**Kick-off: 1U data centre switch, 32 QSFP+ ports**

Our data centre customers are moving their racks to 40 Gb/s links. They need an Ethernet switch for the top of the rack that takes one rack unit and can be repaired while it runs. We plan 3,000 a year.

**Ports**
- 32 QSFP+ ports at the front, to SFF-8436 (module 18.35 x 8.5 mm), all at full rate together.
- A port may be split into four 10 Gb/s links. Each link needs its own light.
- A latched module stays in when its cable is pulled with 100 N.
- RJ45 console, RJ45 management port, USB type A and status lights at the front. The serial number must be readable there with the switch in a full rack.

**Rack**
- Height under 44.45 mm; width at most 450 mm between the posts.
- Depth at most 600 mm over everything that sticks out.
- Mass at most 10 kg, so that one person can fit it.
- Our existing brackets need M4 threads in both sides, 26, 126, 217 and 242 mm behind the front, at heights of 8.5 and 33.5 mm.
- M4 earth point at the rear.

**Power and cooling**
- Two mains feeds, 100 to 240 V, C14 inlets. Either feed alone carries the full load.
- Air goes from front to rear, entering at 0 to 40 °C.
- With 32 modules of 3.5 W and one fan failed, no module's case may pass 70 °C.
- Vents must not pass a 5 mm ball.

**Service**
- Fans and power supplies are swapped from the rear, without tools, with the switch running and its cover on.
- A fan unit can be drawn out with a 100 N pull without damage.

**Cost**
- Enclosure, port cages and cooling parts, fans included: at most €220 a switch.
- Dedicated tools: at most €200,000 in all.

Processes and suppliers are open.

---

**What the brief adds up to**

The ports carry 32 x 40 Gb/s = 1.28 Tb/s, which one switch chip of about 100 W can handle. With modules at 32 x 3.5 = 112 W, a processor at 20 W and fans at 60 W, that makes 292 W. I allow 325 W with conversion losses, or 325 / 12 = 27 A at 12 V. At a 15 K rise this needs 325 / (1.2 x 1005 x 15) = 0.018 m³/s, or 18 l/s. The hard cases are a failed fan at 40 °C and a pulled module cable. I size the module latches for 125 N.

**Fitting 32 ports into one unit of height**

1. **Two rows, belly to belly on one board.** A single row at 19 mm pitch would be 608 mm wide. A two-storey connector on top of the board would lift the upper module's card from 3.1 to 12.5 mm above it, with longer leads at 10 Gb/s. Cages on both board faces keep every connector low. Four blocks of 2 x 4 ports leave panel webs of 3.1 mm between blocks.

2. **The board sits low.** Its underside is at 15.4 mm and it is 2.4 mm thick. At mid-height it would be 4.9 mm higher, and the chip's 14.3 mm fins would lose a third of their height. The lower cages still have 5 mm under them for their lights.

3. **Four-port cages of 0.3 mm nickel silver.** It is springy and solders well. Walls at 19 mm pitch leave openings of 18.7 x 8.8 mm. Upper and lower cages share pin holes: each pin is 1.1 mm long, so the tips stay 0.2 mm apart inside the board.

4. **Latch tabs in the cage walls.** Two tabs, 2.8 mm wide and 10.5 mm long, stand behind each module's shoulders. At 125 N each takes 62.5 N. As a strut pinned at both ends it buckles at π² x 125,000 x 0.0063 / 10.5² = 70 N. That is close, so it needs a pull test.

5. **Light pipes over the cages.** The cages fill the front of the board, so the 128 port lights stand behind them, 66 mm from the panel. Clear rods of 1.5 mm bring the light forward.

**Supplies beside the board, fans behind it**

6. **An L-shaped board.** Two 400 W supplies, 50.5 x 40 x 220 mm, fill the right rear corner, and the board is cut back to 245 mm there. If it ran its full 340 mm across the whole width with the supplies behind it, the switch would be 618 mm deep over the cord retainers. Now it is 523 mm. Each supply gives 400 / 12 = 33 A, so one carries the 27 A.

7. **A supply can't mate upside down.** Its card edge lies 2.7 mm above its middle. Turned over, the card meets the socket's solid face. A sprung latch drops into a window in the bay wall.

8. **Five fans of 40 mm.** The rack unit allows no larger standard size. Each twin-rotor fan is rated at 28 CFM, or 13 l/s, in free air, so four give 53 l/s before losses. I estimate 28 l/s through the chassis, against the 18 needed.

9. **One thumb screw a tray.** It is captive and takes eight turns. The tray is 41.8 mm high, which is more than fits under the cover's 42 mm deck with the floor below it. The cover is therefore raised by 1.2 mm over the fans, to 44.0 mm.

**Sharing out the air**

10. **Film baffles at the chip's sink.** One blocks most of the way under the board. Two above it send air through the fins, leaving a 31 mm gap that feeds the processor and an open end at the right for the supplies.

11. **Springs set the load on the chip.** The sink is a 151.5 x 100 mm aluminium extrusion with 29 fins. Its shoulder screws stop on a steel backplate, so four springs alone press it down: 5.1 N/mm x 4.3 mm = 22 N each, 88 N in all.

12. **Hexagonal vents.** They are 4 mm across flats at 5 mm pitch, which leaves 64% open in a full field. Round 4 mm holes would leave 58%.

**Where the tool money goes**

13. **Steel chassis, laser cut and bent.** At 3,000 a year, press tools for the base, panel and bay walls would eat the tool budget. Laser and brake need none. The mass limit leaves room for 1 mm DC01, which is cheap and spot welds. Each part keeps one bend radius, and earth points are masked from paint.

14. **One press tool for the cover.** It is 0.8 mm steel, and nine ribs 1.2 mm deep stiffen it. The five rear ribs end left of the supplies. Run on, four of them would touch the supplies' tops, which are at 41.1 mm, with their undersides at 40.8 mm.

15. **Dies and moulds for what repeats.** The stamped and moulded pieces below earn their tools by number, all but the serial tag, which is needed once a switch.

**Making list**

- Progressive die: cage hoods (24,000 a year), partitions (72,000), shield springs (48,000), guide rails (42,000), fan trays (15,000). Cage floors are pierced and blanked.
- Moulded: light pipes in clear polycarbonate, with drafted legs; the serial tag in PC-ABS.
- Steel-rule die: baffles, insulator, thermal pad.
- Extruded, sawn and drilled: both heat sinks.
- Bent from rod: fan handles.
- Bought: fans, supplies, connectors, jacks, chip, processor module, regulators, screws and clinch nuts.

**Assembly list**

1. Press nuts and standoffs into the base. Weld in rails, bay walls and front panel, then paint.
2. Fit the serial tag, its pins and the floor baffle.
3. Solder the main board's parts and cages. Stake the light pipes, then fit backplate, pad, sink and springs.
4. Lower the board behind the panel and slide it forward, so that cages and light pipes enter their holes. Screw it down.
5. Fit the fan board, processor module with its sink, and upper baffles. Screw on the cover.
6. Slide in trays and supplies, fit the earth screw, and test.

**Check against the brief**

- 32 ports for SFF-8436 modules: met, with openings of 18.7 x 8.8 mm for modules of 18.35 x 8.5 mm. Four lights each: the light pipes are there, but the LEDs under them aren't drawn and have still to be placed. Full rate: to be tested. Only the supply copper and the I2C management bus are laid so far; the data pairs and the chip's core planes are still to do.
- Module held at 100 N: to be tested. A tab carries 50 N against the 70 N estimate; the solder pins need the same test.
- Console, management, USB and status lights: sockets and lamps met; function to be tested, since the data pairs of the management port and USB aren't laid yet. Serial number: met, on a tag that draws out 40 mm.
- Height: not shown. It is 44.0 mm nominal against 44.45 mm, but ISO 2768-m allows the base ±0.3 mm, which leaves 0.15 mm for paint and the floor's sag in the rack. The drawing needs a closer height tolerance, and the sag is to be tested. Width: met, 438 mm. Depth: met, 523 mm.
- Mass: met by estimate, 8.5 kg.
- Bracket threads and earth point: met.
- Two feeds, either enough: met by the supplies' rating, 33 A against 27 A. How warm the board's 12 V copper gets is to be tested.
- Modules at 70 °C with one fan out: to be tested. My estimate puts 3.5 W modules right at the limit at 40 °C, and the chip's junction near 102 °C. This is the design's weakest point. Before release I must work out the air past the lower modules, which the floor baffle throttles, then open that baffle or choose stronger fans. The chip's junction limit has to come from its maker.
- Air from front to rear: met. Vents: met. The largest are the supplies' 4.6 mm squares.
- Swap from the rear without tools: met. No flap closes an empty fan bay, and air drawn in there bypasses the modules, so the new tray should be at hand. How long the switch stays cool meanwhile is to be measured; if that is too short for a swap, the bays need flaps.
- Fan unit drawn out with 100 N: to be tested. The handle's rod sees 131 MPa; the perforated tray sheet behind it isn't calculated.
- Cost and tools: not costed, so neither €220 a switch nor €200,000 for tools is shown; both need pricing before release. Laser-cut chassis parts, one bay wall for both places and press tools only for repeated pieces and the cover serve them.

design.py (build123d, millimetres) builds the pieces and their assembly, and ends with product, the parts list, where each made piece names the folder of its shop programs. Its other words: bodies: what moves as one, the first standing still; joins: how the copies of a body hold; joints: a tree, each at 0 in the pose drawn; after: joints that move first; stops: copies that meet at the end of a range; cables: drawn only; order: each copy with the way it comes from, and how far; show: about six seconds of the product at work; comes_out: pulls right out; yearly: how many are made in a year; spec: the ratings, loads, sizes and flows of such a product; tools: tool points with their payload; tolerances: datums, sizes and fits that matter, by piece. Part 1 of 2:

FILE: design.py
"""1U Ethernet switch: 32 QSFP+ ports, five fan trays, two supplies. The origin is the front left corner on the floor."""
from math import cos, radians, sin, tan

from build123d import *


# Chassis
W, D, H = 438, 473, 43
T, R = 1, 0.5  # sheet, inside bend radius
BEND = T + R
GAP, PLAY = 0.2, 0.3  # at seams; beside what slides
WALL_X, DECK = T + GAP, H - T  # outside of the side walls, underside of the cover
LIP, FLANGE, REAR_LIP = 9.5, 9.5, 15
SEAM = FLANGE + GAP
STRIP_Y, LEDGE_W, SILL_W, SILL_L = 4, 17.5, 12, 325  # lap strips behind the front seams
NUT_HOLE, M4_NUT_HOLE, M3_CLEAR = 4.2, 5.4, 3.4
TIGHT = 0.09
BRACKET_HOLES = [(y, z) for y in (26, 126, 217, 242) for z in (8.5, 33.5)]
EARTH = (305.5, 7.5)
TIE_MOUNT, TIE_MOUNT_W, TIE_MOUNT_H = (305.5, 16.5), 5, 7

# Cover
RIB_YS = [42 + 45.3 * i for i in range(9)]
COVER_T, EMBOSS, EMBOSS_SLOPE = 0.8, 1.2, 35
COVER_TOP = DECK + COVER_T
FIELD_TOP = COVER_TOP + EMBOSS
RIB_X, RIB_W, LONG_RIBS = 11.5, 8, 4
FIELD_X, FIELD_Y = (12, 302), 413  # raised over the fans
SKIRT, TONGUES = 5, [(145, 200), (325, D)]  # the skirt is cut back where rack brackets sit
COVER_R, HEAD_D, HEAD_H = 1.5, 5, 0.6
EDGE_SCREW_X = 5
FRONT_SCREW_Y, REAR_SCREW_Y = 16.5, D - 10
SIDE_SCREWS = [(x, y) for x in (EDGE_SCREW_X, W - EDGE_SCREW_X) for y in (FRONT_SCREW_Y, 155, 293, REAR_SCREW_Y)]
FRONT_SCREWS = [(W / 2 + dx, FRONT_SCREW_Y) for dx in (-72, 72)]

# Main board: outline
BOARD_Z, BOARD_T = 15.4, 2.4
BOARD_TOP = BOARD_Z + BOARD_T
BOARD_OUTLINE = [(4.5, 3), (16, 3), (16, 15), (334, 15), (334, 3), (422, 3), (422, 245), (294, 245), (294, 340), (4.5, 340)]
BOARD_SCREWS = [(13, 40), (390, 26), (13, 104), (95, 104), (175, 104), (255, 104), (345, 104), (13, 229), (140, 238), (270, 280),
                (314, 228), (371, 228), (416, 222), (13, 330), (140, 330), (270, 330)]
BOARD_HOLE = 3.4
CHIP, CHIP_W, CHIP_H, PAD_W, PAD_T = (175, 166), 55, 3.5, 45, 0.5
PAD_SET = 0.4  # a thermal pad as squeezed
CPU, CPU_W, CPU_LIFT, CPU_T, CPU_CHIP_H = (75, 284), 95, 5, 2, 2  # COM Express compact, 5 mm stack
CPU_SCREWS = [(x, y) for x in (-43.5, 43.5) for y in (-43.5, 43.5)]
CPU_PLUG_Y = 34
CPU_Z = BOARD_TOP + CPU_LIFT
FAN_HEADER = (225, 331)
CORE_REGULATORS, PORT_REGULATORS = [(155 + 22 * i, 232) for i in range(6)], [(380 + 22 * i, 76) for i in range(2)]

# Ports: QSFP+ cages to SFF-8436, belly to belly on the board
BLOCK_XS = [55 + 80 * i for i in range(4)]
PORT_PITCH, PORT_H, CAGE_T = 19, 8.8, 0.3
PORT_XS = [PORT_PITCH * (i - 1.5) for i in range(4)]
PARTITION_XS = [-PORT_PITCH, 0, PORT_PITCH]
CAGE_W, CAGE_H = 4 * PORT_PITCH + CAGE_T, PORT_H + 2 * CAGE_T
MOUTH, CAGE_BACK = -2, 57
PIN_YS, PIN_W, PIN_L, PIN_HOLE = (18, 27, 39, 51), 1, 1.1, 1.3  # solder pins
TAB_YS, TAB_W, TAB_HEAD_W, TAB_HEAD_H = (3.5, 32, 50), 3, 4, 0.45  # partition tabs, staked over the hood
STOP_Y, STOP_W, STOP_H = MOUTH + 47, 10, 1.5  # a tab in each port's roof stops the module
CATCH_L, CATCH_W, CATCH_ANGLE, CATCH_TO_STOP = 10.5, 2.8, 3.3, 29.9  # a pair of latch tabs holds a module against 125 N
CATCH_Y = STOP_Y - CATCH_TO_STOP - CATCH_L
SLIT, SLOT_W = 0.4, CAGE_T + 0.08
CONNECTOR_Y, CONNECTOR_L, CONNECTOR_W = 49, 14, 18
NOSE_L, NOSE_Z = 7.2, 1.4  # a module's lower lip slides under the connector's nose
FINGER_T, FINGER_W, FINGER_ROOT, FINGER_END = 0.1, 2.4, 12, 14.3
FINGER_TIP, FINGER_CREST = (MOUTH, 0.1), (1.3, 0.8)  # the ramp between them wipes the window's inner edge
WINDOW_GAP = 0.5

# Front panel
HEX, HEX_PITCH, VENT_X, VENT_Z, VENTS = 4, 5, 9, 41.6, 85
HEX_ROW = HEX_PITCH * sin(radians(60))
LAMP_HOLE, PIPE_D = 1.8, 1.5
PIPE_TIP = 0.7  # a taper leads each rod into its hole
LAMP_XS = [x + dx for x in PORT_XS for dx in (-6, -2, 2, 6)]
UPPER_LAMP_Z, LOWER_LAMP_Z = 31.8, 3.4
LED_Y, LED_ROOM = 66, 1.3
PEG_D, PEG_HOLE, PEG_HEAD_D, PEG_HEAD_H = 1.5, 1.8, 2.6, 0.5  # heat staked behind the board
UPPER_PEGS, LOWER_PEGS = ([(x, y) for x in (-19, 37)] for y in (59, 62))  # staggered for the staking tool
STATUS_LAMPS = [(11.8, 31.8), (11.8, 26.7), (11.8, 21.6), (6.4, 26.7), (6.4, 21.6)]
RESET = (9.1, 14.8)
JACK_X, JACK_W, JACK_H, JACK_PITCH = 352.5, 31, 13.5, 14
USB_X, USB_Z, USB_W, USB_H = 374, 26, 5.7, 13.1
TAG_X, TAG_W, TAG_L, TAG_T, TAG_TRAVEL = 354.5, 32, 76, 1, 40
TAG_PIN_YS, TAG_PIN_D = (16, 28), 5

# Heat sinks
FIN_T, FIN_PITCH, SINK_TOP = 1.5, 5, 40
SINK_Z, SINK_FINS, SINK_L, SINK_BASE = BOARD_TOP + CHIP_H + PAD_SET, 31, 100, 4
SINK_SCREWS = [(x, y) for x in (-40, 40) for y in (-38, 38)]
SINK_W = (SINK_FINS - 1) * FIN_PITCH + FIN_T
CPU_SINK_Z, CPU_SINK_FINS, CPU_SINK_L, CPU_SINK_BASE = CPU_Z + CPU_T + CPU_CHIP_H, 15, 50, 3
CPU_SINK_SCREWS = [(x, y) for x in (-25, 25) for y in (-18, 18)]
SHOULDER_D, SHOULDER_L, SHOULDER_THREAD, SHOULDER_HEAD, SHOULDER_HEAD_H, SHOULDER_HOLE = 4, 20, 4, 7, 3, 4.5
BACKPLATE_T, FILM_T = 3, 0.5
BACKPLATE_TOP = BOARD_Z - FILM_T  # the shoulders seat here, so the springs alone load chip and board
SPRING_D, SPRING_WIRE, SPRING_FREE, SPRING_Z = 6.2, 0.8, 13.5, SINK_Z + SINK_BASE
SPRING_L = BACKPLATE_TOP + SHOULDER_L - SPRING_Z
BAFFLE_Y, BAFFLE_L, BAFFLE_FOOT, BAFFLE_GAP = 117, 150, 12, 0.7  # right of the sink; the supplies draw their air past its end
SHORT_BAFFLE_L = 58  # left of the sink; the gap between the two aims air at the processor
FLOOR_BAFFLE_L = W - 2 * (LIP + T)  # goes in between the lips and shuts the way under the board

# Fan trays; a tray's origin is on the fan's axis, in the chassis' rear face
FAN_XS, FAN_Z = [34 + 59 * i for i in range(5)], 22
FAN, FAN_L, FAN_HOLES, FAN_GAP = 40, 56, 32, 1.7  # fan 40
FAN_FRONT = -FAN_GAP - FAN_L
TRAY_T, TRAY_SIDE, TRAY_TOP, TRAY_EAR, TRAY_ROOF, TRAY_TONGUE = 0.8, 21, 20.9, -30.5, 54, 76
TRAY_FLAT = TRAY_TOP - 2 * TRAY_T
GRILLE_HEX, GRILLE_PITCH, GRILLE_ROW = 3.8, 4.75, 4.05
THUMB, THUMB_TRAVEL, FAN_LAMP = (-25.5, 14), 4, (-22.7, -7.3)
HANDLE_X, HANDLE_Z, HANDLE_D, HANDLE_OUT, HANDLE_R = 16.5, -12, 4, 18, 6
PLUG_X, PLUG_Y, PLUG_SCREWS, PLUG_THREAD = -4, -70, (-5, 5), 5.5
FAN_BOARD, FAN_BOARD_Z, FAN_BOARD_T = (4, 360, 294, 396), 5, 1.6
FAN_BOARD_TOP = FAN_BOARD_Z + FAN_BOARD_T
FAN_BOARD_SCREWS = [(x + 14, 390) for x in FAN_XS] + [(x, 378) for x in (20, 138, 284)]
FAN_SOCKET_Y, FAN_LED_Y, FAN_PEG_Y, FAN_PEGS = 391, 386, 391, (-3.5, 3.5)
FAN_BOARD_HEADER = (FAN_HEADER[0], 369)
FIELD_SCREWS = [(x + 25.2, REAR_SCREW_Y) for x in FAN_XS]
RAIL_L, RAIL_W, RAIL_H = 50, 7.2, 12

# Supplies; a supply's origin is the middle of its lower rear edge
PSU_W, PSU_H, PSU_L = 50.5, 40, 220
PSU_XS, PSU_Z = [339.25, 402.25], T + 0.1
BAY = PSU_W / 2 + PLAY
BAY_WALL_Y, BAY_WALL_W = 270, PSU_XS[1] - PSU_XS[0] - 2 * BAY
BAY_SCREW_X, BAY_SCREW_YS, BAY_SCREW_Z = -5.6, (276, 442), 26
CARD_Z, CARD_W, CARD_L, CARD_T = BOARD_TOP + 6, 32, 11, 1.6  # above the supply's middle, so that it can't mate upside down
CARD_FUNNEL = 0.8  # in the socket's mouth
PSU_SOCKET_Y = D - PSU_L - 11
INLET, INLET_BODY = (-11, 23), (19, 17, 27)
BARB_Y, BARB_Z, LATCH_TRAVEL = -12, 7.5, 2.5
DECK_SCREWS = SIDE_SCREWS + FRONT_SCREWS + [(PSU_XS[1] - BAY + BAY_SCREW_X, y) for y in BAY_SCREW_YS]

ON_FACE = (Align.CENTER, Align.CENTER, Align.MIN)


def at_y(y):
    """A plane across the chassis: x and z as in the product, its normal toward the front."""
    return Plane.XZ.offset(-y)


def about(middle, width):
    return middle - width / 2, middle + width / 2


def block(xs, ys, zs, mode=Mode.ADD):
    with Locations((min(xs), min(ys), min(zs))):
        Box(*(abs(b - a) for a, b in (xs, ys, zs)), align=Align.MIN, mode=mode)


def cut(xs, ys, zs):
    block(xs, ys, zs, Mode.SUBTRACT)


def pins(plane, points, d, length, mode=Mode.ADD):
    with Locations(plane), Locations(*points):
        Cylinder(d / 2, length, align=ON_FACE, mode=mode)


def holes(plane, points, d, depth):
    pins(plane, points, d, depth, Mode.SUBTRACT)


def folded(plane, points, length, t=T, r=R):
    """Bent sheet, from the corners of its outer face taken anticlockwise."""
    outer = [Vector(p) for p in points]
    inward = [Vector(0, 0, 1).cross(b - a).normalized() for a, b in zip(outer, outer[1:])]
    inner = [p + (m + n) * t / (1 + m.dot(n)) for p, m, n in zip(outer, inward[:1] + inward, inward + inward[-1:])]
    with BuildPart() as sheet:
        with BuildSketch(plane) as section:
            Polygon(*outer, *inner[::-1], align=None)
            for m, n, *corners in zip(inward, inward[1:], inner[1:], outer[1:]):
                for corner, radius in zip(corners, (r, r + t) if m.cross(n).Z > 0 else (r + t, r)):
                    fillet(section.vertices().sort_by_distance(corner)[0], radius)
        extrude(amount=length, dir=plane.z_dir)
    return sheet.part


def lance(root, width, length, angle, t, slit):
    """A tab cut free on three sides. It runs along the root plane's x and is bent toward its y, the sheet's thickness."""
    with Locations(root):
        with Locations((0, 0, -width / 2 - slit)):
            Box(length + slit, t, width + 2 * slit, align=Align.MIN, mode=Mode.SUBTRACT)
    a = radians(angle)
    corner = 2 * t * tan(a / 2)
    tip = (corner + (length - corner) * cos(a), (length - corner) * sin(a))
    add(folded(root.offset(-width / 2), [(-t, 0), (corner, 0), tip], width, t, t))


def turned(*profile):
    with BuildPart() as part:
        with BuildSketch(Plane.XZ):
            Polygon(*profile, align=None)
        revolve(axis=Axis.Z)
    return part.part


def make_tube(outside, bore, length):
    return turned((bore / 2, 0), (outside / 2, 0), (outside / 2, length), (bore / 2, length))


# ---- Chassis

def make_base():
    inner, foot = WALL_X + BEND + PLAY, D - BEND - T / 2
    with BuildPart() as base:
        add(folded(at_y(D), [(LIP, DECK), (WALL_X, DECK), (WALL_X, 0), (W - WALL_X, 0), (W - WALL_X, DECK), (W - LIP, DECK)], D - STRIP_Y))
        cut((0, W), (0, SEAM), (0, BEND + T))
        cut((0, W), (foot, D), (0, BEND + T / 2))
        # rear wall, with a lip under the cover's raised field
        rear = [(foot - T, 0), (D, 0)]
        top, lip_end = DECK + EMBOSS, FIELD_X[1] - 2
        add(folded(Plane.YZ.offset(inner), rear + [(D, DECK - GAP)], W - 2 * inner))
        cut((FAN_XS[0], lip_end + T), (D - T, D), (top - BEND - T / 2, top))
        add(folded(Plane.YZ.offset(FAN_XS[0]), rear + [(D, top), (D - REAR_LIP, top)], lip_end - FAN_XS[0]))
        for xs in ((0, LIP + PLAY), (W - LIP - PLAY, W)):
            cut(xs, (foot, D), (DECK - BEND - PLAY, H))
        for x in FAN_XS:
            cut((x - FAN / 2 - PLAY, x + TRAY_SIDE + PLAY), (foot, D), (0, top))
            cut((x - FAN / 2 - PLAY, x + TRAY_SIDE + PLAY), (D - REAR_LIP, D), (DECK - T, top))
        for x in PSU_XS:
            cut(about(x, 2 * BAY), (foot, D), (0, H))
        cut(about(TIE_MOUNT[0], TIE_MOUNT_W), (D - T, D), about(TIE_MOUNT[1], TIE_MOUNT_H))
        holes(at_y(D), [(x + THUMB[0], FAN_Z + THUMB[1]) for x in FAN_XS], NUT_HOLE, T)
        holes(at_y(D), [(x + FAN_LAMP[0], FAN_Z + FAN_LAMP[1]) for x in FAN_XS], LAMP_HOLE, T)
        holes(at_y(D), [EARTH], M4_NUT_HOLE, T)
        with Locations(*[Location((x - BAY + BAY_SCREW_X, D, BAY_SCREW_Z), (-90, 0, 0)) for x in PSU_XS]):
            CounterSinkHole(HEAD_D / 2 - HEAD_H, HEAD_D / 2, T, 90)
        holes(Plane.YZ, BRACKET_HOLES, M4_NUT_HOLE, W)
        holes(Plane.XY.offset(DECK - T), SIDE_SCREWS + FIELD_SCREWS, NUT_HOLE, T + EMBOSS)
        holes(Plane.XY, BOARD_SCREWS + FAN_BOARD_SCREWS + [(TAG_X, y) for y in TAG_PIN_YS], NUT_HOLE, T)
    return base.part


def cover_form(inset):
    """The room under the cover's outer face (inset 0) or under its inner face (inset COVER_T)."""
    with BuildPart() as form:
        block((inset, W - inset), (0, D + SEAM), (-SKIRT, COVER_TOP - inset))
        fillet(form.edges().filter_by(Axis.Y).group_by(Axis.Z)[-1], COVER_R + COVER_T - inset)
        with BuildSketch(Plane.XY.offset(COVER_TOP - inset)):
            with Locations((FIELD_X[0], FIELD_Y)):
                Rectangle(FIELD_X[1] - FIELD_X[0], D + SKIRT - FIELD_Y, align=Align.MIN)
            offset(amount=-inset * tan(radians(EMBOSS_SLOPE / 2)))
        extrude(amount=EMBOSS, taper=90 - EMBOSS_SLOPE)
        grown = 2 * inset * tan(radians(EMBOSS_SLOPE / 2))
        with BuildSketch(Plane.XY.offset(COVER_TOP - inset)):
            for i, y in enumerate(RIB_YS):
                end = W - RIB_X if i < LONG_RIBS else FIELD_X[1] - T
                with Locations(((RIB_X + end) / 2, y)):
                    SlotOverall(end - RIB_X + grown, RIB_W + grown)
        extrude(amount=-EMBOSS, taper=90 - EMBOSS_SLOPE, mode=Mode.SUBTRACT)
    return form.part


def make_cover():
    with BuildPart() as cover:
        add(cover_form(0))
        add(cover_form(COVER_T), mode=Mode.SUBTRACT)
        with BuildSketch(Plane.YZ):
            with Locations((SEAM, H - SKIRT)):
                Rectangle(D - SEAM, 2 * SKIRT, align=Align.MIN)
            for start, end in TONGUES:
                with Locations((start, BEND)):
                    RectangleRounded(end - start, H, 2, align=Align.MIN)
        extrude(amount=W, mode=Mode.INTERSECT)
        with Locations(*[(x, y, COVER_TOP) for x, y in DECK_SCREWS], *[(x, y, FIELD_TOP) for x, y in FIELD_SCREWS]):
            CounterSinkHole(HEAD_D / 2 - HEAD_H, HEAD_D / 2, 2 * T, 90)
    return cover.part


def edge_vent(turn):
    """A hexagon drawn out on one side, so that it runs right through a bend."""
    with BuildSketch() as vent:
        RegularPolygon(HEX / 2, 6, major_radius=False, rotation=90)
        Rectangle(HEX, HEX, align=(Align.CENTER, Align.MIN))
    return vent.sketch.rotate(Axis.Z, turn)


def make_front_panel():
    corner = BEND + T / 2
    columns = [VENT_X + HEX_PITCH * i for i in range(VENTS)]
    by_jacks = [x for x in columns if abs(x - 361) < 25]
    with BuildPart() as panel:
        add(folded(Plane.YZ.offset(corner), [(FLANGE, H), (0, H), (0, 0), (FLANGE, 0)], W - 2 * corner))
        add(folded(Plane.XY.offset(corner), [(GAP, FLANGE), (GAP, 0), (W - GAP, 0), (W - GAP, FLANGE)], H - 2 * corner))
        with BuildSketch(Plane.XZ):  # the column beside the USB socket is clipped to one pitch
            with Locations(*[(by_jacks[-1] - HEX_PITCH / 2 * i, VENT_Z - HEX_ROW * row) for i, row in ((0, 2), (2, 2), (1, 3), (0, 4), (2, 4), (0, 5.6), (1, 6.6), (0, 7.6))]):
                RegularPolygon(HEX / 2, 6, major_radius=False, rotation=90)
            with Locations((by_jacks[-2], 0)):
                Rectangle(HEX_PITCH, H, align=Align.MIN, mode=Mode.INTERSECT)
            with Locations(*[(x - HEX_PITCH / 2, VENT_Z - HEX_ROW) for x in columns if x <= by_jacks[-1]], *[(x, VENT_Z - HEX_ROW * 7.6) for x in by_jacks[:-1]]):
                RegularPolygon(HEX / 2, 6, major_radius=False, rotation=90)
            with Locations(*[(x, VENT_Z) for x in columns]):
                add(edge_vent(0))
            for x, turn in ((T, 90), (W - T, -90)):
                with Locations((x, H / 2)), GridLocations(0, HEX_PITCH, 1, 7):
                    add(edge_vent(turn))
            with Locations(*[(x, z) for x in BLOCK_XS for z in (BOARD_TOP + CAGE_H / 2, BOARD_Z - CAGE_H / 2)]):
                Rectangle(CAGE_W + 2 * PLAY, CAGE_H + 2 * WINDOW_GAP)
            with Locations((JACK_X, BOARD_TOP + JACK_H / 2)):
                Rectangle(JACK_W + 2 * PLAY, JACK_H + 2 * PLAY)
            with Locations((USB_X, USB_Z)):
                Rectangle(USB_W + 2 * PLAY, USB_H + 2 * PLAY)
            with Locations(*[(x + dx, z) for x in BLOCK_XS for dx in LAMP_XS for z in (UPPER_LAMP_Z, LOWER_LAMP_Z)], *STATUS_LAMPS, RESET):
                Circle(LAMP_HOLE / 2)
            with Locations((TAG_X, -3)):  # nail notch and slot for the tag
                Circle(8)
            with Locations((TAG_X, 0)):
                Rectangle(TAG_W + 2 * PLAY, 2 * (T + TAG_T + PLAY))
        extrude(amount=-corner, mode=Mode.SUBTRACT)
        with BuildSketch():
            with Locations(*[(x, T) for x in columns if x not in by_jacks and abs(x - TAG_X) > TAG_W / 2 + HEX]):
                add(edge_vent(180))
        extrude(amount=BEND + GAP, mode=Mode.SUBTRACT)
    return panel.part


def make_ledge():
    with BuildPart() as ledge:
        with BuildSketch():
            with Locations((W / 2, STRIP_Y + LEDGE_W / 2)):
                RectangleRounded(W - 2 * (LIP + T), LEDGE_W, 1)
        extrude(amount=T)
        holes(Plane.XY, FRONT_SCREWS, NUT_HOLE, T)
    return ledge.part


def make_sill():
    with BuildPart() as sill:
        with BuildSketch():
            RectangleRounded(SILL_L, SILL_W, 1, align=Align.MIN)
        extrude(amount=T)
    return sill.part


def make_bay_wall():
    """Its web's outer face, x = 0, guides a supply and has the window for its latch."""
    end = D - T - BEND - T / 2
    with BuildPart() as wall:
        add(folded(at_y(end), [(-BAY_WALL_W, T), (0, T), (0, DECK), (-BAY_WALL_W, DECK)], end - BAY_WALL_Y))
        add(folded(Plane.XY.offset(BAY_SCREW_Z - 6), [(0, end - T), (0, D - T), (-BAY_WALL_W, D - T)], 12))
        cut((-T, 0), (D + BARB_Y - 8, D + BARB_Y + 2 * PLAY), about(PSU_Z + BARB_Z, 6))
        holes(Plane.XY.offset(DECK - T), [(BAY_SCREW_X, y) for y in BAY_SCREW_YS], NUT_HOLE, T)
        holes(at_y(D - T), [(BAY_SCREW_X, BAY_SCREW_Z)], NUT_HOLE, T)
    return wall.part


def make_rail():
    return folded(at_y(RAIL_L / 2), [(0, RAIL_H), (0, 0), (RAIL_W, 0)], RAIL_L)


def make_tag():
    with BuildPart() as tag:
        with BuildSketch():
            with Locations((0, -T)):
                RectangleRounded(TAG_W, TAG_L, 1.5, align=(Align.CENTER, Align.MIN))
            with Locations((0, (sum(TAG_PIN_YS) + TAG_TRAVEL) / 2)):
                SlotCenterToCenter(TAG_PIN_YS[1] - TAG_PIN_YS[0] + TAG_TRAVEL, TAG_PIN_D + PLAY, rotation=90, mode=Mode.SUBTRACT)
        extrude(amount=TAG_T)
        block(about(0, 8), (-T, 0), (TAG_T, 2 * TAG_T))  # nail ridge
    return tag.part


# ---- Cages and light pipes: z = 0 on the board, y as in the product

def cage_pins(x):
    for y in PIN_YS:
        block(about(x, CAGE_T), about(y, PIN_W), (-PIN_L, CAGE_T))


def cage_catch(x, z, way):
    """Springs behind a module's shoulder."""
    lance(Plane((x - way * CAGE_T / 2, CATCH_Y, z), (0, 1, 0), (0, 0, -way)), CATCH_W, CATCH_L, CATCH_ANGLE, CAGE_T, SLIT)

def make_cage_hood():
    side, end = CAGE_W / 2, CAGE_BACK - 3 * CAGE_T
    with BuildPart() as hood:
        add(folded(at_y(end), [(side, 0), (side, CAGE_H), (-side, CAGE_H), (-side, 0)], end - MOUTH, CAGE_T, CAGE_T))
        add(folded(Plane.YZ.offset(1 - side), [(CAGE_BACK, 0), (CAGE_BACK, CAGE_H), (end - 1, CAGE_H)], CAGE_W - 2, CAGE_T, CAGE_T))
        for way in (-1, 1):
            cage_pins(2 * PORT_PITCH * way)
            cage_catch(2 * PORT_PITCH * way, CAGE_H / 2, -way)
        for x in PORT_XS:
            lance(Plane((x, STOP_Y + 2 * CAGE_T, CAGE_H), (0, -1, 0), (1, 0, 0)), STOP_W, STOP_H + 2 * CAGE_T, 90, CAGE_T, SLIT)
        with BuildSketch(Plane.XY.offset(CAGE_H)):
            with Locations(*[(x, y) for x in PARTITION_XS for y in TAB_YS]):
                Rectangle(SLOT_W, TAB_W + GAP)
            with Locations(*[(x, 28) for x in PORT_XS]), GridLocations(8, 12, 2, 3):
                Circle(1.5)
        extrude(amount=-CAGE_T, mode=Mode.SUBTRACT)
    return hood.part


def make_cage_floor():
    with BuildPart() as floor:
        with BuildSketch():
            with Locations((0, MOUTH)):
                Rectangle(CAGE_W - 2 * CAGE_T, CONNECTOR_Y - CONNECTOR_L / 2 - MOUTH - 1, align=(Align.CENTER, Align.MIN))
            with Locations(*[(x, y) for x in PARTITION_XS for y in PIN_YS[:-1]]):
                Rectangle(SLOT_W, PIN_W + GAP, mode=Mode.SUBTRACT)
            with Locations(*[(x, TAB_YS[0]) for x in PARTITION_XS]):
                Rectangle(SLOT_W, TAB_W + GAP, mode=Mode.SUBTRACT)
        extrude(amount=CAGE_T)
    return floor.part


def make_cage_partition(head_w=TAB_HEAD_W):
    """Before staking, a tab's head is as wide as the tab."""
    with BuildPart() as partition:
        with BuildSketch(Plane.YZ):
            with Locations((MOUTH, CAGE_T)):
                Rectangle(CAGE_BACK - MOUTH - 1, PORT_H, align=Align.MIN)
            with Locations(*[(y, CAGE_H - CAGE_T) for y in TAB_YS]):
                Rectangle(TAB_W, 2 * CAGE_T)
            with Locations(*[(y, CAGE_H) for y in TAB_YS]):
                Rectangle(head_w, TAB_HEAD_H * TAB_HEAD_W / head_w, align=(Align.CENTER, Align.MIN))
            with Locations((TAB_YS[0], CAGE_T)):  # a tongue in the floor takes the latch tabs' side thrust
                Rectangle(TAB_W, 2 * CAGE_T)
        extrude(amount=CAGE_T / 2, both=True)
        cage_pins(0)
        for way in (-1, 1):
            cage_catch(0, CAGE_H / 2 + (CATCH_W + SLIT) / 2 * way, way)
    return partition.part


def make_shield_spring():
    """Arched fingers between a cage's mouth and the panel's window, drawn free."""
    arch = [FINGER_TIP, FINGER_CREST, (FINGER_ROOT, 0), (FINGER_END, 0)]
    with BuildPart() as spring:
        block(about(0, CAGE_W - 2), (FINGER_ROOT + PLAY, FINGER_END), (0, FINGER_T))
        finger = folded(Plane.YZ.offset(-FINGER_W / 2), arch, FINGER_W, FINGER_T, R)
        with Locations(*[(x, 0) for x in PORT_XS]), GridLocations(3.4, 0, 5, 1):
            add(finger)
    return spring.part


def make_light_pipe(xs, height, reach, pegs, board_t, head_d):
    """Rods from the panel (y = 0) to mirrors at 45 degrees over the LEDs (y = reach), on a bar with two pegs.
    Before staking, a peg's head is as thick as the peg."""
    r, bar_y = PIPE_D / 2, pegs[0][1]
    with BuildPart() as rod:
        pins(at_y(reach + PIPE_D), [(0, height)], PIPE_D, reach + PIPE_D - T)
        with Locations(at_y(T)), Locations((0, height)):
            Cone(r, PIPE_TIP / 2, T, align=ON_FACE)
        with Locations((0, reach, LED_ROOM)):
            Cone(r - 0.05, r + 0.15, height - LED_ROOM, align=ON_FACE)
        split(bisect_by=Plane((0, reach, height), z_dir=(0, -1, -1)))
    with BuildPart() as pipe:
        with Locations(*[(x, 0) for x in xs]):
            add(rod.part)
        ends = [*xs, *(x for x, _ in pegs)]
        block((min(ends) - 1.5, max(ends) + 1.5), about(bar_y, 3), about(height, 1.8))
        with Locations(*pegs):
            Cone(1.2, 1.4, height, align=ON_FACE)
        head_h = PEG_HEAD_H * (PEG_HEAD_D / head_d) ** 2
        pins(Plane.XY.offset(-board_t), pegs, PEG_D, board_t)
        pins(Plane.XY.offset(-board_t - head_h), pegs, head_d, head_h)
    return pipe.part


def make_upper_light_pipe(head_d=PEG_HEAD_D):
    return make_light_pipe(LAMP_XS, UPPER_LAMP_Z - BOARD_TOP, LED_Y, UPPER_PEGS, BOARD_T, head_d)


def make_lower_light_pipe(head_d=PEG_HEAD_D):
    return make_light_pipe(LAMP_XS, BOARD_Z - LOWER_LAMP_Z, LED_Y, LOWER_PEGS, BOARD_T, head_d)


def make_fan_light_pipe(head_d=PEG_HEAD_D):
    return make_light_pipe([0], FAN_Z + FAN_LAMP[1] - FAN_BOARD_TOP, D - FAN_LED_Y, [(x, D - FAN_PEG_Y) for x in FAN_PEGS], FAN_BOARD_T, head_d)


# ---- Boards and cooling

CAGE_HOLES = [(x + PORT_PITCH * i, y) for x in BLOCK_XS for i in range(-2, 3) for y in PIN_YS]
PEG_HOLES = [(x + way * dx, y) for x in BLOCK_XS for way, pegs in ((1, UPPER_PEGS), (-1, LOWER_PEGS)) for dx, y in pegs]
SINK_HOLES = [(CHIP[0] + x, CHIP[1] + y) for x, y in SINK_SCREWS]
CPU_HOLES = [(CPU[0] + x, CPU[1] + y) for x, y in CPU_SCREWS]
FAN_PEG_HOLES = [(x + FAN_LAMP[0] + dx, FAN_PEG_Y) for x in FAN_XS for dx in FAN_PEGS]


def make_main_board():
    with BuildPart() as board:
        with BuildSketch() as outline:
            Polygon(*BOARD_OUTLINE, align=None)
            fillet(outline.vertices(), 1)
        extrude(amount=BOARD_T)
        for points, d in ((BOARD_SCREWS, BOARD_HOLE), (SINK_HOLES, SHOULDER_HOLE), (CPU_HOLES, NUT_HOLE), (CAGE_HOLES, PIN_HOLE), (PEG_HOLES, PEG_HOLE)):
            holes(Plane.XY, points, d, BOARD_T)
    return board.part


def make_fan_board():
    x0, y0, x1, y1 = FAN_BOARD
    with BuildPart() as board:
        with BuildSketch(), Locations((x0, y0)):
            RectangleRounded(x1 - x0, y1 - y0, 1, align=Align.MIN)
        extrude(amount=FAN_BOARD_T)
        holes(Plane.XY, FAN_BOARD_SCREWS, BOARD_HOLE, FAN_BOARD_T)
        holes(Plane.XY, FAN_PEG_HOLES, PEG_HOLE, FAN_BOARD_T)
    return board.part


def sink_section(fins, base, height, screws):
    """A fin is left out in each row of screws."""
    xs = [FIN_PITCH * (i - fins // 2) for i in range(fins)]
    with BuildSketch() as section:
        Rectangle(2 * xs[-1] + FIN_T, base, align=(Align.CENTER, Align.MIN))
        with Locations(*[(x, 0) for x in xs if abs(x) != abs(screws[0][0])]):
            Rectangle(FIN_T, height, align=(Align.CENTER, Align.MIN))
        fillet(section.vertices().filter_by(lambda v: v.Y > 0), 0.5)
    return section.sketch


def make_sink(section, length, screws, d):
    with BuildPart() as sink:
        with BuildSketch(at_y(length / 2)):
            add(section)
        extrude(amount=length)
        holes(Plane.XY, screws, d, SINK_BASE)
    return sink.part


def make_chip_sink():
    return make_sink(sink_section(SINK_FINS, SINK_BASE, SINK_TOP - SINK_Z, SINK_SCREWS), SINK_L, SINK_SCREWS, SHOULDER_HOLE)


def make_processor_sink():
    # the film of thermal grease under it isn't drawn
    return make_sink(sink_section(CPU_SINK_FINS, CPU_SINK_BASE, SINK_TOP - CPU_SINK_Z, CPU_SINK_SCREWS), CPU_SINK_L, CPU_SINK_SCREWS, M3_CLEAR)


def chip_frame(thickness, d):
    with BuildPart() as frame:
        with BuildSketch():
            RectangleRounded(*(2 * v + 14 for v in SINK_SCREWS[-1]), 5)
            RectangleRounded(PAD_W, PAD_W, 3, mode=Mode.SUBTRACT)
        extrude(amount=thickness)
        holes(Plane.XY, SINK_SCREWS, d, thickness)
    return frame.part


def make_backplate():
    return chip_frame(BACKPLATE_T, 3)


def make_insulator():
    return chip_frame(FILM_T, SHOULDER_HOLE)


def make_thermal_pad():
    with BuildPart() as pad:
        with BuildSketch():
            RectangleRounded(PAD_W, PAD_W, 1)
        extrude(amount=PAD_T)
    return pad.part


def make_shoulder_screw():
    r, top = SHOULDER_D / 2, SHOULDER_L + SHOULDER_HEAD_H
    with BuildPart() as screw:
        add(turned((0, -SHOULDER_THREAD), (1.5, -SHOULDER_THREAD), (1.5, 0), (r, 0), (r, SHOULDER_L), (SHOULDER_HEAD / 2, SHOULDER_L), (SHOULDER_HEAD / 2, top), (0, top)))
        cut(about(0, 0.8), about(0, SHOULDER_HEAD), (top - 1, top))
    return screw.part


def film_angle(length, room):
    return folded(Plane.YZ.offset(-length / 2), [(0, room - BAFFLE_GAP), (0, 0), (BAFFLE_FOOT, 0)], length, FILM_T, 1)


def make_baffle():
    return film_angle(BAFFLE_L, DECK - BOARD_TOP)


def make_short_baffle():
    return film_angle(SHORT_BAFFLE_L, DECK - BOARD_TOP)


def make_floor_baffle():
    return film_angle(FLOOR_BAFFLE_L, BOARD_Z - T)


# ---- Fan tray

def make_fan_tray():
    t, seat = TRAY_T, FAN_FRONT - TRAY_T
    cells = [(GRILLE_PITCH * (i - (n - 1) / 2), GRILLE_ROW * (4 - row)) for row, n in enumerate((7, 8, 7, 8, 7, 8, 5, 6, 7)) for i in range(n)]
    with BuildPart() as tray:
        add(folded(Plane.YZ.offset(-FAN / 2), [(-TRAY_TONGUE, -TRAY_TOP), (t, -TRAY_TOP), (t, TRAY_TOP), (-TRAY_ROOF, TRAY_TOP)], FAN / 2 + TRAY_FLAT, t))
        chamfer(tray.edges().filter_by(Axis.Z).group_by(Axis.Y)[0], 4)  # leads into the bay
        add(folded(Plane.XY.offset(-TRAY_FLAT), [(-FAN / 2, seat), (TRAY_SIDE, seat), (TRAY_SIDE, t), (TRAY_EAR, t)], 2 * TRAY_FLAT, t))
        fillet(tray.edges().filter_by(Axis.Y).group_by(Axis.X)[0], 1)
        with BuildSketch(at_y(t)), Locations(*cells):
            RegularPolygon(GRILLE_HEX / 2, 6, major_radius=False, rotation=90)
        extrude(amount=t, mode=Mode.SUBTRACT)
        holes(at_y(t), [(-HANDLE_X, HANDLE_Z), (HANDLE_X, HANDLE_Z)], 2.8, t)
        holes(at_y(t), [THUMB], M4_NUT_HOLE, t)
        holes(at_y(t), [FAN_LAMP], LAMP_HOLE, t)
        with Locations(*[Location((PLUG_X + dx, PLUG_Y, -TRAY_TOP), (180, 0, 0)) for dx in PLUG_SCREWS]):
            CounterSinkHole(HEAD_D / 2 - HEAD_H, HEAD_D / 2, t, 90)
        with BuildSketch(at_y(FAN_FRONT)):  # fan 40 seat
            Circle(FAN / 2 - 1)
            Rectangle(36, 36, mode=Mode.INTERSECT)
            with GridLocations(FAN_HOLES, FAN_HOLES, 2, 2):
                Circle(2.1)
        extrude(amount=t, mode=Mode.SUBTRACT)
    return tray.part


def make_fan_handle():
    with BuildPart() as handle:
        with BuildLine():
            FilletPolyline((-HANDLE_X, 0), (-HANDLE_X, HANDLE_OUT), (HANDLE_X, HANDLE_OUT), (HANDLE_X, 0), radius=HANDLE_R)
        with BuildSketch(Plane.XZ), Locations((-HANDLE_X, 0)):
            Circle(HANDLE_D / 2)
        sweep()
        holes(at_y(6.5), [(-HANDLE_X, 0), (HANDLE_X, 0)], 2.5, 6.5)
    return handle.part


# ---- Bought units

def make_fan():
    with BuildPart() as fan:
        with BuildSketch(at_y(-FAN_GAP)):
            RectangleRounded(FAN, FAN, 2)
            Circle(FAN / 2 - 1, mode=Mode.SUBTRACT)
            with GridLocations(FAN_HOLES, FAN_HOLES, 2, 2):
                Circle(1.6, mode=Mode.SUBTRACT)
        extrude(amount=FAN_L)
        with BuildSketch(at_y(-FAN_GAP - FAN_L / 2)):  # motors and struts between the rotors
            Circle(11)
            Rectangle(FAN - 1, 1.5)
            Rectangle(1.5, FAN - 1)
            Circle(1.55, mode=Mode.SUBTRACT)
        extrude(amount=6, both=True)
    return fan.part


def make_fan_rotor():
    with BuildPart() as rotor:
        Cylinder(1.5, 14)
        with Locations((0, 0, -16.1), (0, 0, 16.1)):
            Cylinder(11, 20)
            with PolarLocations(13, 5):
                Box(9.5, 0.8, 16, rotation=(40, 0, 0))
    return rotor.part


def make_fan_plug():
    """Origin on the tray's tongue; the nose's lead-in takes up the tray's play."""
    with BuildPart() as plug:
        block(about(0, 11), (-13, 0), about(8.2, 4))
        chamfer(plug.faces().sort_by(Axis.Y)[0].edges(), 1)
        block(about(0, 18), (-4, 4), (0, 11))
        holes(Plane.XY, [(x, 0) for x in PLUG_SCREWS], 3, PLUG_THREAD)
    return plug.part


def make_socket(size, slot, z, funnel=0):
    """Stands on the board, its slot open toward +y."""
    with BuildPart() as socket:
        Box(*size, align=ON_FACE)
        cut(about(0, slot[0]), (size[1] / 2 - slot[1], size[1] / 2), about(z, slot[2]))
        if funnel:
            chamfer(socket.faces().sort_by(Axis.Y)[-1].inner_wires()[0].edges(), funnel)
    return socket.part


def make_port_connector():
    """QSFP+ to SFF-8436: it stands on a foot behind its nose."""
    with BuildPart() as connector:
        add(make_socket((CONNECTOR_W, CONNECTOR_L, 6), (16.6, 8.4, 1.15), 3.1))
        cut(about(0, CONNECTOR_W), (CONNECTOR_L / 2 - NOSE_L, CONNECTOR_L / 2), (0, NOSE_Z))
    return connector.part


def make_thumb_ferrule():
    shank = (M4_NUT_HOLE + TIGHT) / 2
    return turned((1.6, 0), (shank, 0), (shank, TRAY_T), (3.2, TRAY_T), (3.2, 5), (1.15, 5), (1.15, THUMB_TRAVEL), (1.6, THUMB_TRAVEL))


def make_thumb_screw():
    with BuildPart() as screw:
        add(turned((0, -3), (1.5, -3), (1.5, 0), (1.1, 0), (1.1, 5), (3.2, 5), (3.2, 10), (2.8, 10.5), (0, 10.5)))
        cut(about(0, 1), (-4, 4), (9.3, 11))
    return screw.part


def make_supply():
    side = PSU_W / 2
    with BuildPart() as supply:
        block((-side, side), (-PSU_L, 0), (0, PSU_H))
        block(about(0, CARD_W), (-PSU_L - CARD_L, -PSU_L), about(CARD_Z - PSU_Z, CARD_T))
        cut((-side, -side + 4), (-22, 0), (2, 11))  # the latch's pocket
        cut(about(INLET[0], INLET_BODY[0]), (-INLET_BODY[1], 0), about(INLET[1], INLET_BODY[2]))
        with BuildSketch(at_y(0)), Locations((15.5, PSU_H / 2)), GridLocations(5.6, 5.6, 3, 6):  # air passes right through; the fan isn't drawn
            Rectangle(4.6, 4.6)
        extrude(amount=2, mode=Mode.SUBTRACT)
        cut((7, side - 1), (-PSU_L + 2, -2), (2, PSU_H - 2))
        for zs in ((2, 17), (25, PSU_H - 2)):
            cut((7, side - 1), (-PSU_L, -PSU_L + 2), zs)
        with BuildLine(Plane.YZ.offset(4)):  # handle
            FilletPolyline((0, 5), (20, 5), (20, 34), (0, 34), radius=6)
        with BuildSketch(Plane.XZ), Locations((4, 5)):
            Circle(2.2)
        sweep()
    return supply.part


def make_supply_inlet():
    """IEC 60320 C14, on end, with its cord retainer."""
    with BuildPart() as inlet:
        Box(*INLET_BODY, align=(Align.CENTER, Align.MAX, Align.CENTER))
        with BuildSketch(at_y(2.5)):
            RectangleRounded(23, 31, 2)
        extrude(amount=2.5)
        with BuildSketch(at_y(2.5)) as recess:
            Rectangle(16.3, 24.25)
            chamfer(recess.vertices().group_by(Axis.X)[0], 4)
        extrude(amount=17, mode=Mode.SUBTRACT)
        for x, z, tip in ((2, -7, -2.5), (2, 7, -2.5), (-2, 0, 0.5)):
            block(about(x, 4), (-15, tip), about(z, 2))
        block((-11.5, -10), (0, 48), (-11.5, -5))
        with BuildSketch(at_y(48)), Locations((-4, -7)):
            Circle(7.2)
            Circle(5.5, mode=Mode.SUBTRACT)
        extrude(amount=8)
    return inlet.part


def make_supply_latch():
    x = -PSU_W / 2
    with BuildPart() as latch:
        block((x, x + 0.6), (-21.9, 14), (2.1, 10.9))
        with BuildSketch(Plane.XY.offset(BARB_Z)):
            Polygon((x, BARB_Y - 6), (x, BARB_Y), (x - 1.8, BARB_Y), align=None)
        extrude(amount=2, both=True)
        block((x, x + 13), (13.4, 14), (2.1, 8))
        with Locations((x + 6.5, 14, 5)), GridLocations(2, 0, 3, 1):
            Box(0.8, 0.8, 3.5)
    return latch.part


def make_twin_jack():
    with BuildPart() as jack:
        block(about(0, JACK_W), (-0.5, 21), (0, JACK_H))
        for x in about(0, JACK_PITCH):  # RJ45 jacks to IEC 60603-7, latch up
            for width, top in ((11.9, 9.6), (6.3, 11.2), (4, 12.5)):
                cut(about(x, width), (-0.5, 15), (2.8, top))
    return jack.part


def make_usb_socket():
    z = USB_Z - BOARD_TOP
    with BuildPart() as socket:  # USB type A, upright
        block(about(0, USB_W), (-0.5, 19), about(z, USB_H))
        block(about(0, USB_W), (4, 19), (0, z))
        cut(about(0, 5.1), (-0.5, 8.5), about(z, 12.5))
        block((-2.2, -0.4), (0, 9), about(z, 11.1))
    return socket.part


def make_status_lamps():
    with BuildPart() as lamps:
        block((4.5, 14), (4, 22), (BOARD_TOP, 34))
        pins(at_y(4), STATUS_LAMPS, 3, 4 - T - WINDOW_GAP)  # 3 mm lamps, just behind their holes
    return lamps.part


def make_switch_chip():
    with BuildPart() as chip:
        Box(CHIP_W, CHIP_W, 2, align=ON_FACE)
        Box(PAD_W + 4, PAD_W + 4, CHIP_H, align=ON_FACE)
    return chip.part


def make_processor_module():
    with BuildPart() as module:
        Box(CPU_W, CPU_W, CPU_T, align=ON_FACE)
        Box(34, 28, CPU_T + CPU_CHIP_H, align=ON_FACE)
        block(about(0, 68), (-45, -28), (CPU_T, CPU_T + 4))  # memory
        block(about(0, 20), (28, 44), (CPU_T, CPU_T + 1.5))  # flash drive
        block(about(0, 58), about(CPU_PLUG_Y, 3), (-3, 0))
        pins(Plane.XY.offset(-1), CPU_SINK_SCREWS, 5.5, 1 + CPU_T + CPU_CHIP_H)
        holes(Plane.XY.offset(-1), CPU_SINK_SCREWS, 3, 1 + CPU_T + CPU_CHIP_H)
        holes(Plane.XY, CPU_SCREWS, 2.7, CPU_T)
    return module.part


def make_processor_socket():
    with BuildPart() as socket:
        Box(62, 6, 4, align=ON_FACE)
        cut(about(0, 58.2), about(0, 3.2), (1.5, 4))
    return socket.part


def make_screw(d, length, head, height, sunk=False):
    """Cross-recessed; z = 0 under a pan head, or on top of a countersunk one."""
    r, rim = d / 2, head / 2
    crown = [(r, -height), (rim - height, -height), (rim, 0), (0, 0)] if sunk else [(r, 0), (rim, 0), (rim, 0.45 * height), (0.6 * rim, height), (0, height)]
    with BuildPart() as screw:
        add(turned((0, -length), (r, -length), *crown))
        with BuildSketch(Plane.XY.offset(crown[-1][1])):
            Rectangle(0.8 * d, 0.2 * d)
            Rectangle(0.2 * d, 0.8 * d)
        extrude(amount=-0.35 * d, mode=Mode.SUBTRACT)
    return screw.part


def make_nut(d, shank, body, height):
    return turned((d / 2, -0.9), (shank / 2, -0.9), (shank / 2, 0), (body / 2, 0), (body / 2, height), (d / 2, height))


def make_tie_mount():
    with BuildPart() as mount:
        block(about(0, TIE_MOUNT_W + TIGHT), (-T, 0), about(0, TIE_MOUNT_H + TIGHT))
        block(about(0, TIE_MOUNT_W), (0, 2.5), about(0, TIE_MOUNT_H + T))
        cut(about(0, TIE_MOUNT_W), (0, 1.5), about(0, 4))
    return mount.part

def make_tag_pin():
    shank, r, z = (NUT_HOLE + TIGHT) / 2, TAG_PIN_D / 2, T + TAG_T + GAP
    return turned((0, 0), (shank, 0), (shank, T), (r, T), (r, z), (4, z), (4, z + 1), (0, z + 1))


# ---- Places

REARWARD, FORWARD, DOWN = Rot(-90, 0, 0), Rot(90, 0, 0), Rot(180, 0, 0)
CAGES = [Pos(x, 0, BOARD_TOP) for x in BLOCK_XS] + [Pos(x, 0, BOARD_Z) * Rot(0, 180, 0) for x in BLOCK_XS]
TRAYS = [Pos(x, D, FAN_Z) for x in FAN_XS]
SUPPLIES = [Pos(x, D, PSU_Z) for x in PSU_XS]
RAIL_Y = D - 4 - RAIL_L / 2
RAILS = ([Pos(x + TRAY_SIDE + PLAY, RAIL_Y, T) for x in FAN_XS] + [Pos(x - FAN / 2 - PLAY, RAIL_Y, T) * Rot(0, 0, 180) for x in FAN_XS]
         + [Pos(PSU_XS[1] + BAY, y, T) for y in (RAIL_Y, BAY_WALL_Y + RAIL_L / 2)]
         + [Pos(x, D - PSU_L, T) * Rot(0, 0, -90) for x in PSU_XS])  # the last two stop the supplies

if __name__ == "__main__":
    bay_wall, rail, tag_pin = make_bay_wall(), make_rail(), make_tag_pin()
    hood, floor, partition, shield = make_cage_hood(), make_cage_floor(), make_cage_partition(), make_shield_spring()
    upper_pipe, lower_pipe, fan_pipe = make_upper_light_pipe(), make_lower_light_pipe(), make_fan_light_pipe()
    tray, handle, fan, rotor, plug = make_fan_tray(), make_fan_handle(), make_fan(), make_fan_rotor(), make_fan_plug()
    ferrule, thumb_screw = make_thumb_ferrule(), make_thumb_screw()
    supply, inlet, latch = make_supply(), make_supply_inlet(), make_supply_latch()
    regulator = Box(15, 15, 4.3, align=ON_FACE)
    connector = make_port_connector()
    fan_socket = make_socket((15, 10, 7), (11.4, 8, 4.4), 3.5)
    supply_socket = make_socket((38, 16, 10), (CARD_W + 0.8, 9, CARD_T + 0.4), CARD_Z - BOARD_TOP, CARD_FUNNEL)
    shoulder_screw, spring = make_shoulder_screw(), make_tube(SPRING_D, SPRING_D - 2 * SPRING_WIRE, SPRING_L)
    flat_screw, pan_screw = make_screw(3, 5, HEAD_D, HEAD_H, sunk=True), make_screw(3, 6, 5.6, 2.4)
    fan_screw, button_screw = make_screw(3.9, 9.5, 7.4, 3.2), make_screw(2.5, 6, 4.7, 1.4)
    m3_nut, m4_nut = make_nut(3, NUT_HOLE + TIGHT, 6.3, 1.5), make_nut(4, M4_NUT_HOLE + TIGHT, 7.9, 2)
    bush, tall, short = (make_tube(NUT_HOLE, 3, h) for h in (4, BOARD_Z, FAN_BOARD_Z))
    spacer = make_nut(2.5, 4.1, 5.5, CPU_LIFT)
    assembly = Compound(children=[
        Pos() * make_base(),  # Base-1
        Pos() * make_cover(),  # Cover-1
        Pos() * make_front_panel(),  # Front panel-1
        Pos(0, 0, DECK - T) * make_ledge(),  # Ledge-1
        Pos(VENT_X, STRIP_Y, T) * make_sill(),  # Sill-1
        *[Pos(x - BAY, 0) * bay_wall for x in PSU_XS],  # Bay wall
        *[place * rail for place in RAILS],  # Guide rail
        *[Pos(x, y, DECK) * DOWN * bush for x, y in DECK_SCREWS],  # Cover nut
        *[Pos(x, y, DECK + EMBOSS) * DOWN * bush for x, y in FIELD_SCREWS],  # Cover nut
        *[Pos(x, y, COVER_TOP) * flat_screw for x, y in DECK_SCREWS],  # Flat screw
        *[Pos(x, y, FIELD_TOP) * flat_screw for x, y in FIELD_SCREWS],  # Flat screw
        *[Pos(x - BAY + BAY_SCREW_X, D, BAY_SCREW_Z) * REARWARD * flat_screw for x in PSU_XS],  # Flat screw
        *[place * Pos(THUMB[0], -T, THUMB[1]) * FORWARD * m3_nut for place in TRAYS],  # Rear nut
        *[Pos(x - BAY + BAY_SCREW_X, D - 2 * T, BAY_SCREW_Z) * FORWARD * m3_nut for x in PSU_XS],  # Rear nut
        *[Pos(x, y, z) * Rot(0, a, 0) * m4_nut for x, a in ((WALL_X + T, 90), (W - WALL_X - T, -90)) for y, z in BRACKET_HOLES],  # Bracket nut
        Pos(EARTH[0], D - T, EARTH[1]) * FORWARD * m4_nut,  # Earth nut-1
        Pos(EARTH[0], D, EARTH[1]) * REARWARD * make_tube(8, 4.3, 0.8),  # Earth washer-1
        Pos(EARTH[0], D + 0.8, EARTH[1]) * REARWARD * make_screw(4, 6, 8, 3.1),  # Earth screw-1
        Pos(TIE_MOUNT[0], D, TIE_MOUNT[1]) * make_tie_mount(),  # Tie mount-1
        Pos(TAG_X, 0, T + 0.1) * make_tag(),  # Tag-1
        *[Pos(TAG_X, y) * tag_pin for y in TAG_PIN_YS],  # Tag pin
        *[Pos(x, y) * tall for x, y in BOARD_SCREWS],  # Tall standoff
        *[Pos(x, y) * short for x, y in FAN_BOARD_SCREWS],  # Short standoff
        Pos(0, 0, BOARD_Z) * make_main_board(),  # Main board-1
        *[place * hood for place in CAGES],  # Cage hood
        *[place * floor for place in CAGES],  # Cage floor
        *[place * Pos(x, 0) * partition for place in CAGES for x in PARTITION_XS],  # Cage partition
        *[place * face * shield for place in CAGES for face in (Pos(0, 0, CAGE_H), Rot(0, 180, 0))],  # Shield spring
        *[place * Pos(x, CONNECTOR_Y) * Rot(0, 0, 180) * connector for place in CAGES for x in PORT_XS],  # Port connector
        *[place * upper_pipe for place in CAGES[:4]],  # Upper light pipe
        *[place * lower_pipe for place in CAGES[4:]],  # Lower light pipe
        Pos() * make_status_lamps(),  # Status lamps-1
        Pos(JACK_X, 0, BOARD_TOP) * make_twin_jack(),  # Twin jack-1
        Pos(USB_X, 0, BOARD_TOP) * make_usb_socket(),  # USB socket-1
        *[Pos(x, PSU_SOCKET_Y, BOARD_TOP) * supply_socket for x in PSU_XS],  # Supply socket
        *[Pos(x, y, BOARD_TOP) * regulator for x, y in CORE_REGULATORS + PORT_REGULATORS],  # Regulator
        Pos(*CHIP, BOARD_TOP) * make_switch_chip(),  # Switch chip-1
        Pos(*CHIP, BOARD_TOP + CHIP_H) * make_thermal_pad(),  # Thermal pad-1
        Pos(*CHIP, SINK_Z) * make_chip_sink(),  # Chip heat sink-1
        Pos(*CHIP, BACKPLATE_TOP) * make_insulator(),  # Insulator-1
        Pos(*CHIP, BACKPLATE_TOP - BACKPLATE_T) * make_backplate(),  # Backplate-1
        *[Pos(x, y, SPRING_Z) * spring for x, y in SINK_HOLES],  # Sink spring
        *[Pos(x, y, BACKPLATE_TOP) * shoulder_screw for x, y in SINK_HOLES],  # Shoulder screw
        Pos(CHIP[0] + (SINK_W + BAFFLE_L) / 2 + 1, BAFFLE_Y, BOARD_TOP) * make_baffle(),  # Baffle-1
        Pos(LIP + T + SHORT_BAFFLE_L / 2, BAFFLE_Y, BOARD_TOP) * make_short_baffle(),  # Short baffle-1
        Pos(W / 2, BAFFLE_Y, T) * make_floor_baffle(),  # Floor baffle-1
        Pos(CPU[0], CPU[1] + CPU_PLUG_Y, BOARD_TOP) * make_processor_socket(),  # Processor socket-1
        *[Pos(x, y, BOARD_TOP) * spacer for x, y in CPU_HOLES],  # Module standoff
        Pos(*CPU, CPU_Z) * make_processor_module(),  # Processor module-1
        Pos(*CPU, CPU_SINK_Z) * make_processor_sink(),  # Processor heat sink-1
        Pos(0, 0, FAN_BOARD_Z) * make_fan_board(),  # Fan board-1
        *[Pos(x + PLUG_X, FAN_SOCKET_Y, FAN_BOARD_TOP) * fan_socket for x in FAN_XS],  # Fan socket
        *[Pos(x + FAN_LAMP[0], D, FAN_BOARD_TOP) * Rot(0, 0, 180) * fan_pipe for x in FAN_XS],  # Fan light pipe
        *[Pos(x, y, BOARD_TOP) * pan_screw for x, y in BOARD_SCREWS],  # Pan screw
        *[Pos(x, y, FAN_BOARD_TOP) * pan_screw for x, y in FAN_BOARD_SCREWS],  # Pan screw
        *[Pos(x, y, CPU_Z + CPU_T) * button_screw for x, y in CPU_HOLES],  # Module screw
        *[Pos(CPU[0] + x, CPU[1] + y, CPU_SINK_Z + CPU_SINK_BASE) * pan_screw for x, y in CPU_SINK_SCREWS],  # Pan screw
        *[place * tray for place in TRAYS],  # Fan tray
        *[place * Pos(0, TRAY_T, HANDLE_Z) * handle for place in TRAYS],  # Fan handle
        *[place * Pos(x, 0, HANDLE_Z) * FORWARD * button_screw for place in TRAYS for x in (-HANDLE_X, HANDLE_X)],  # Handle screw
        *[place * fan for place in TRAYS],  # Fan
        *[place * Pos(0, -FAN_GAP - FAN_L / 2) * REARWARD * rotor for place in TRAYS],  # Fan rotor
        *[place * Pos(x, FAN_FRONT - TRAY_T, z) * FORWARD * fan_screw for place in TRAYS for x in about(0, FAN_HOLES) for z in about(0, FAN_HOLES)],  # Fan screw
        *[place * Pos(PLUG_X, PLUG_Y, TRAY_T - TRAY_TOP) * plug for place in TRAYS],  # Fan plug
        *[place * Pos(PLUG_X + dx, PLUG_Y, -TRAY_TOP) * DOWN * flat_screw for place in TRAYS for dx in PLUG_SCREWS],  # Flat screw
        *[place * Pos(THUMB[0], 0, THUMB[1]) * REARWARD * ferrule for place in TRAYS],  # Thumb screw ferrule
        *[place * Pos(THUMB[0], 0, THUMB[1]) * REARWARD * thumb_screw for place in TRAYS],  # Thumb screw
        *[place * supply for place in SUPPLIES],  # Power supply
        *[place * Pos(INLET[0], 0, INLET[1]) * inlet for place in SUPPLIES],  # Supply inlet
        *[place * latch for place in SUPPLIES],  # Supply latch
    ])


def copies(name, first, last=None):
    """Copies first to last, or 1 to first."""
    return [f"{name}-{i}" for i in (range(first, last + 1) if last else range(1, first + 1))]


def made(name, material, finish, **more):
    return {name: {"folder": name.lower().replace(" ", "_"), "material": material, "finish": finish, **more}}


def unit(name, material, finish, grams, **more):
    return {"bought": name, "material": material, "finish": finish, "grams": grams, **more}


def thread(male, start, end, at=(0, 0), d=3, pitch=0.5):
    return {"male": male, "d": d, "pitch": pitch, "from": [*at, start], "to": [*at, end]}


def joined(names, to, how):
    return [[name, to, how] for name in names]


def put(names, way, travel=60):
    return {"put": names, "from": way, "travel": travel}


def held(datums, *features):
    return {"general": "ISO 2768-mK", "datums": datums, "features": list(features)}


def wire(body, start, end, colour, d, ways=([0, 0, 1], [0, 0, -1])):
    return {"d": d, "finish": f"{colour} plastic", "through": [[body, start, ways[0]], [body, end, ways[1]]]}


UP, BELOW, FRONT, REAR, LEFT, RIGHT = [0, 0, 1], [0, 0, -1], [0, -1, 0], [0, 1, 0], [-1, 0, 0], [1, 0, 0]
PAINT = "#303032 paint"
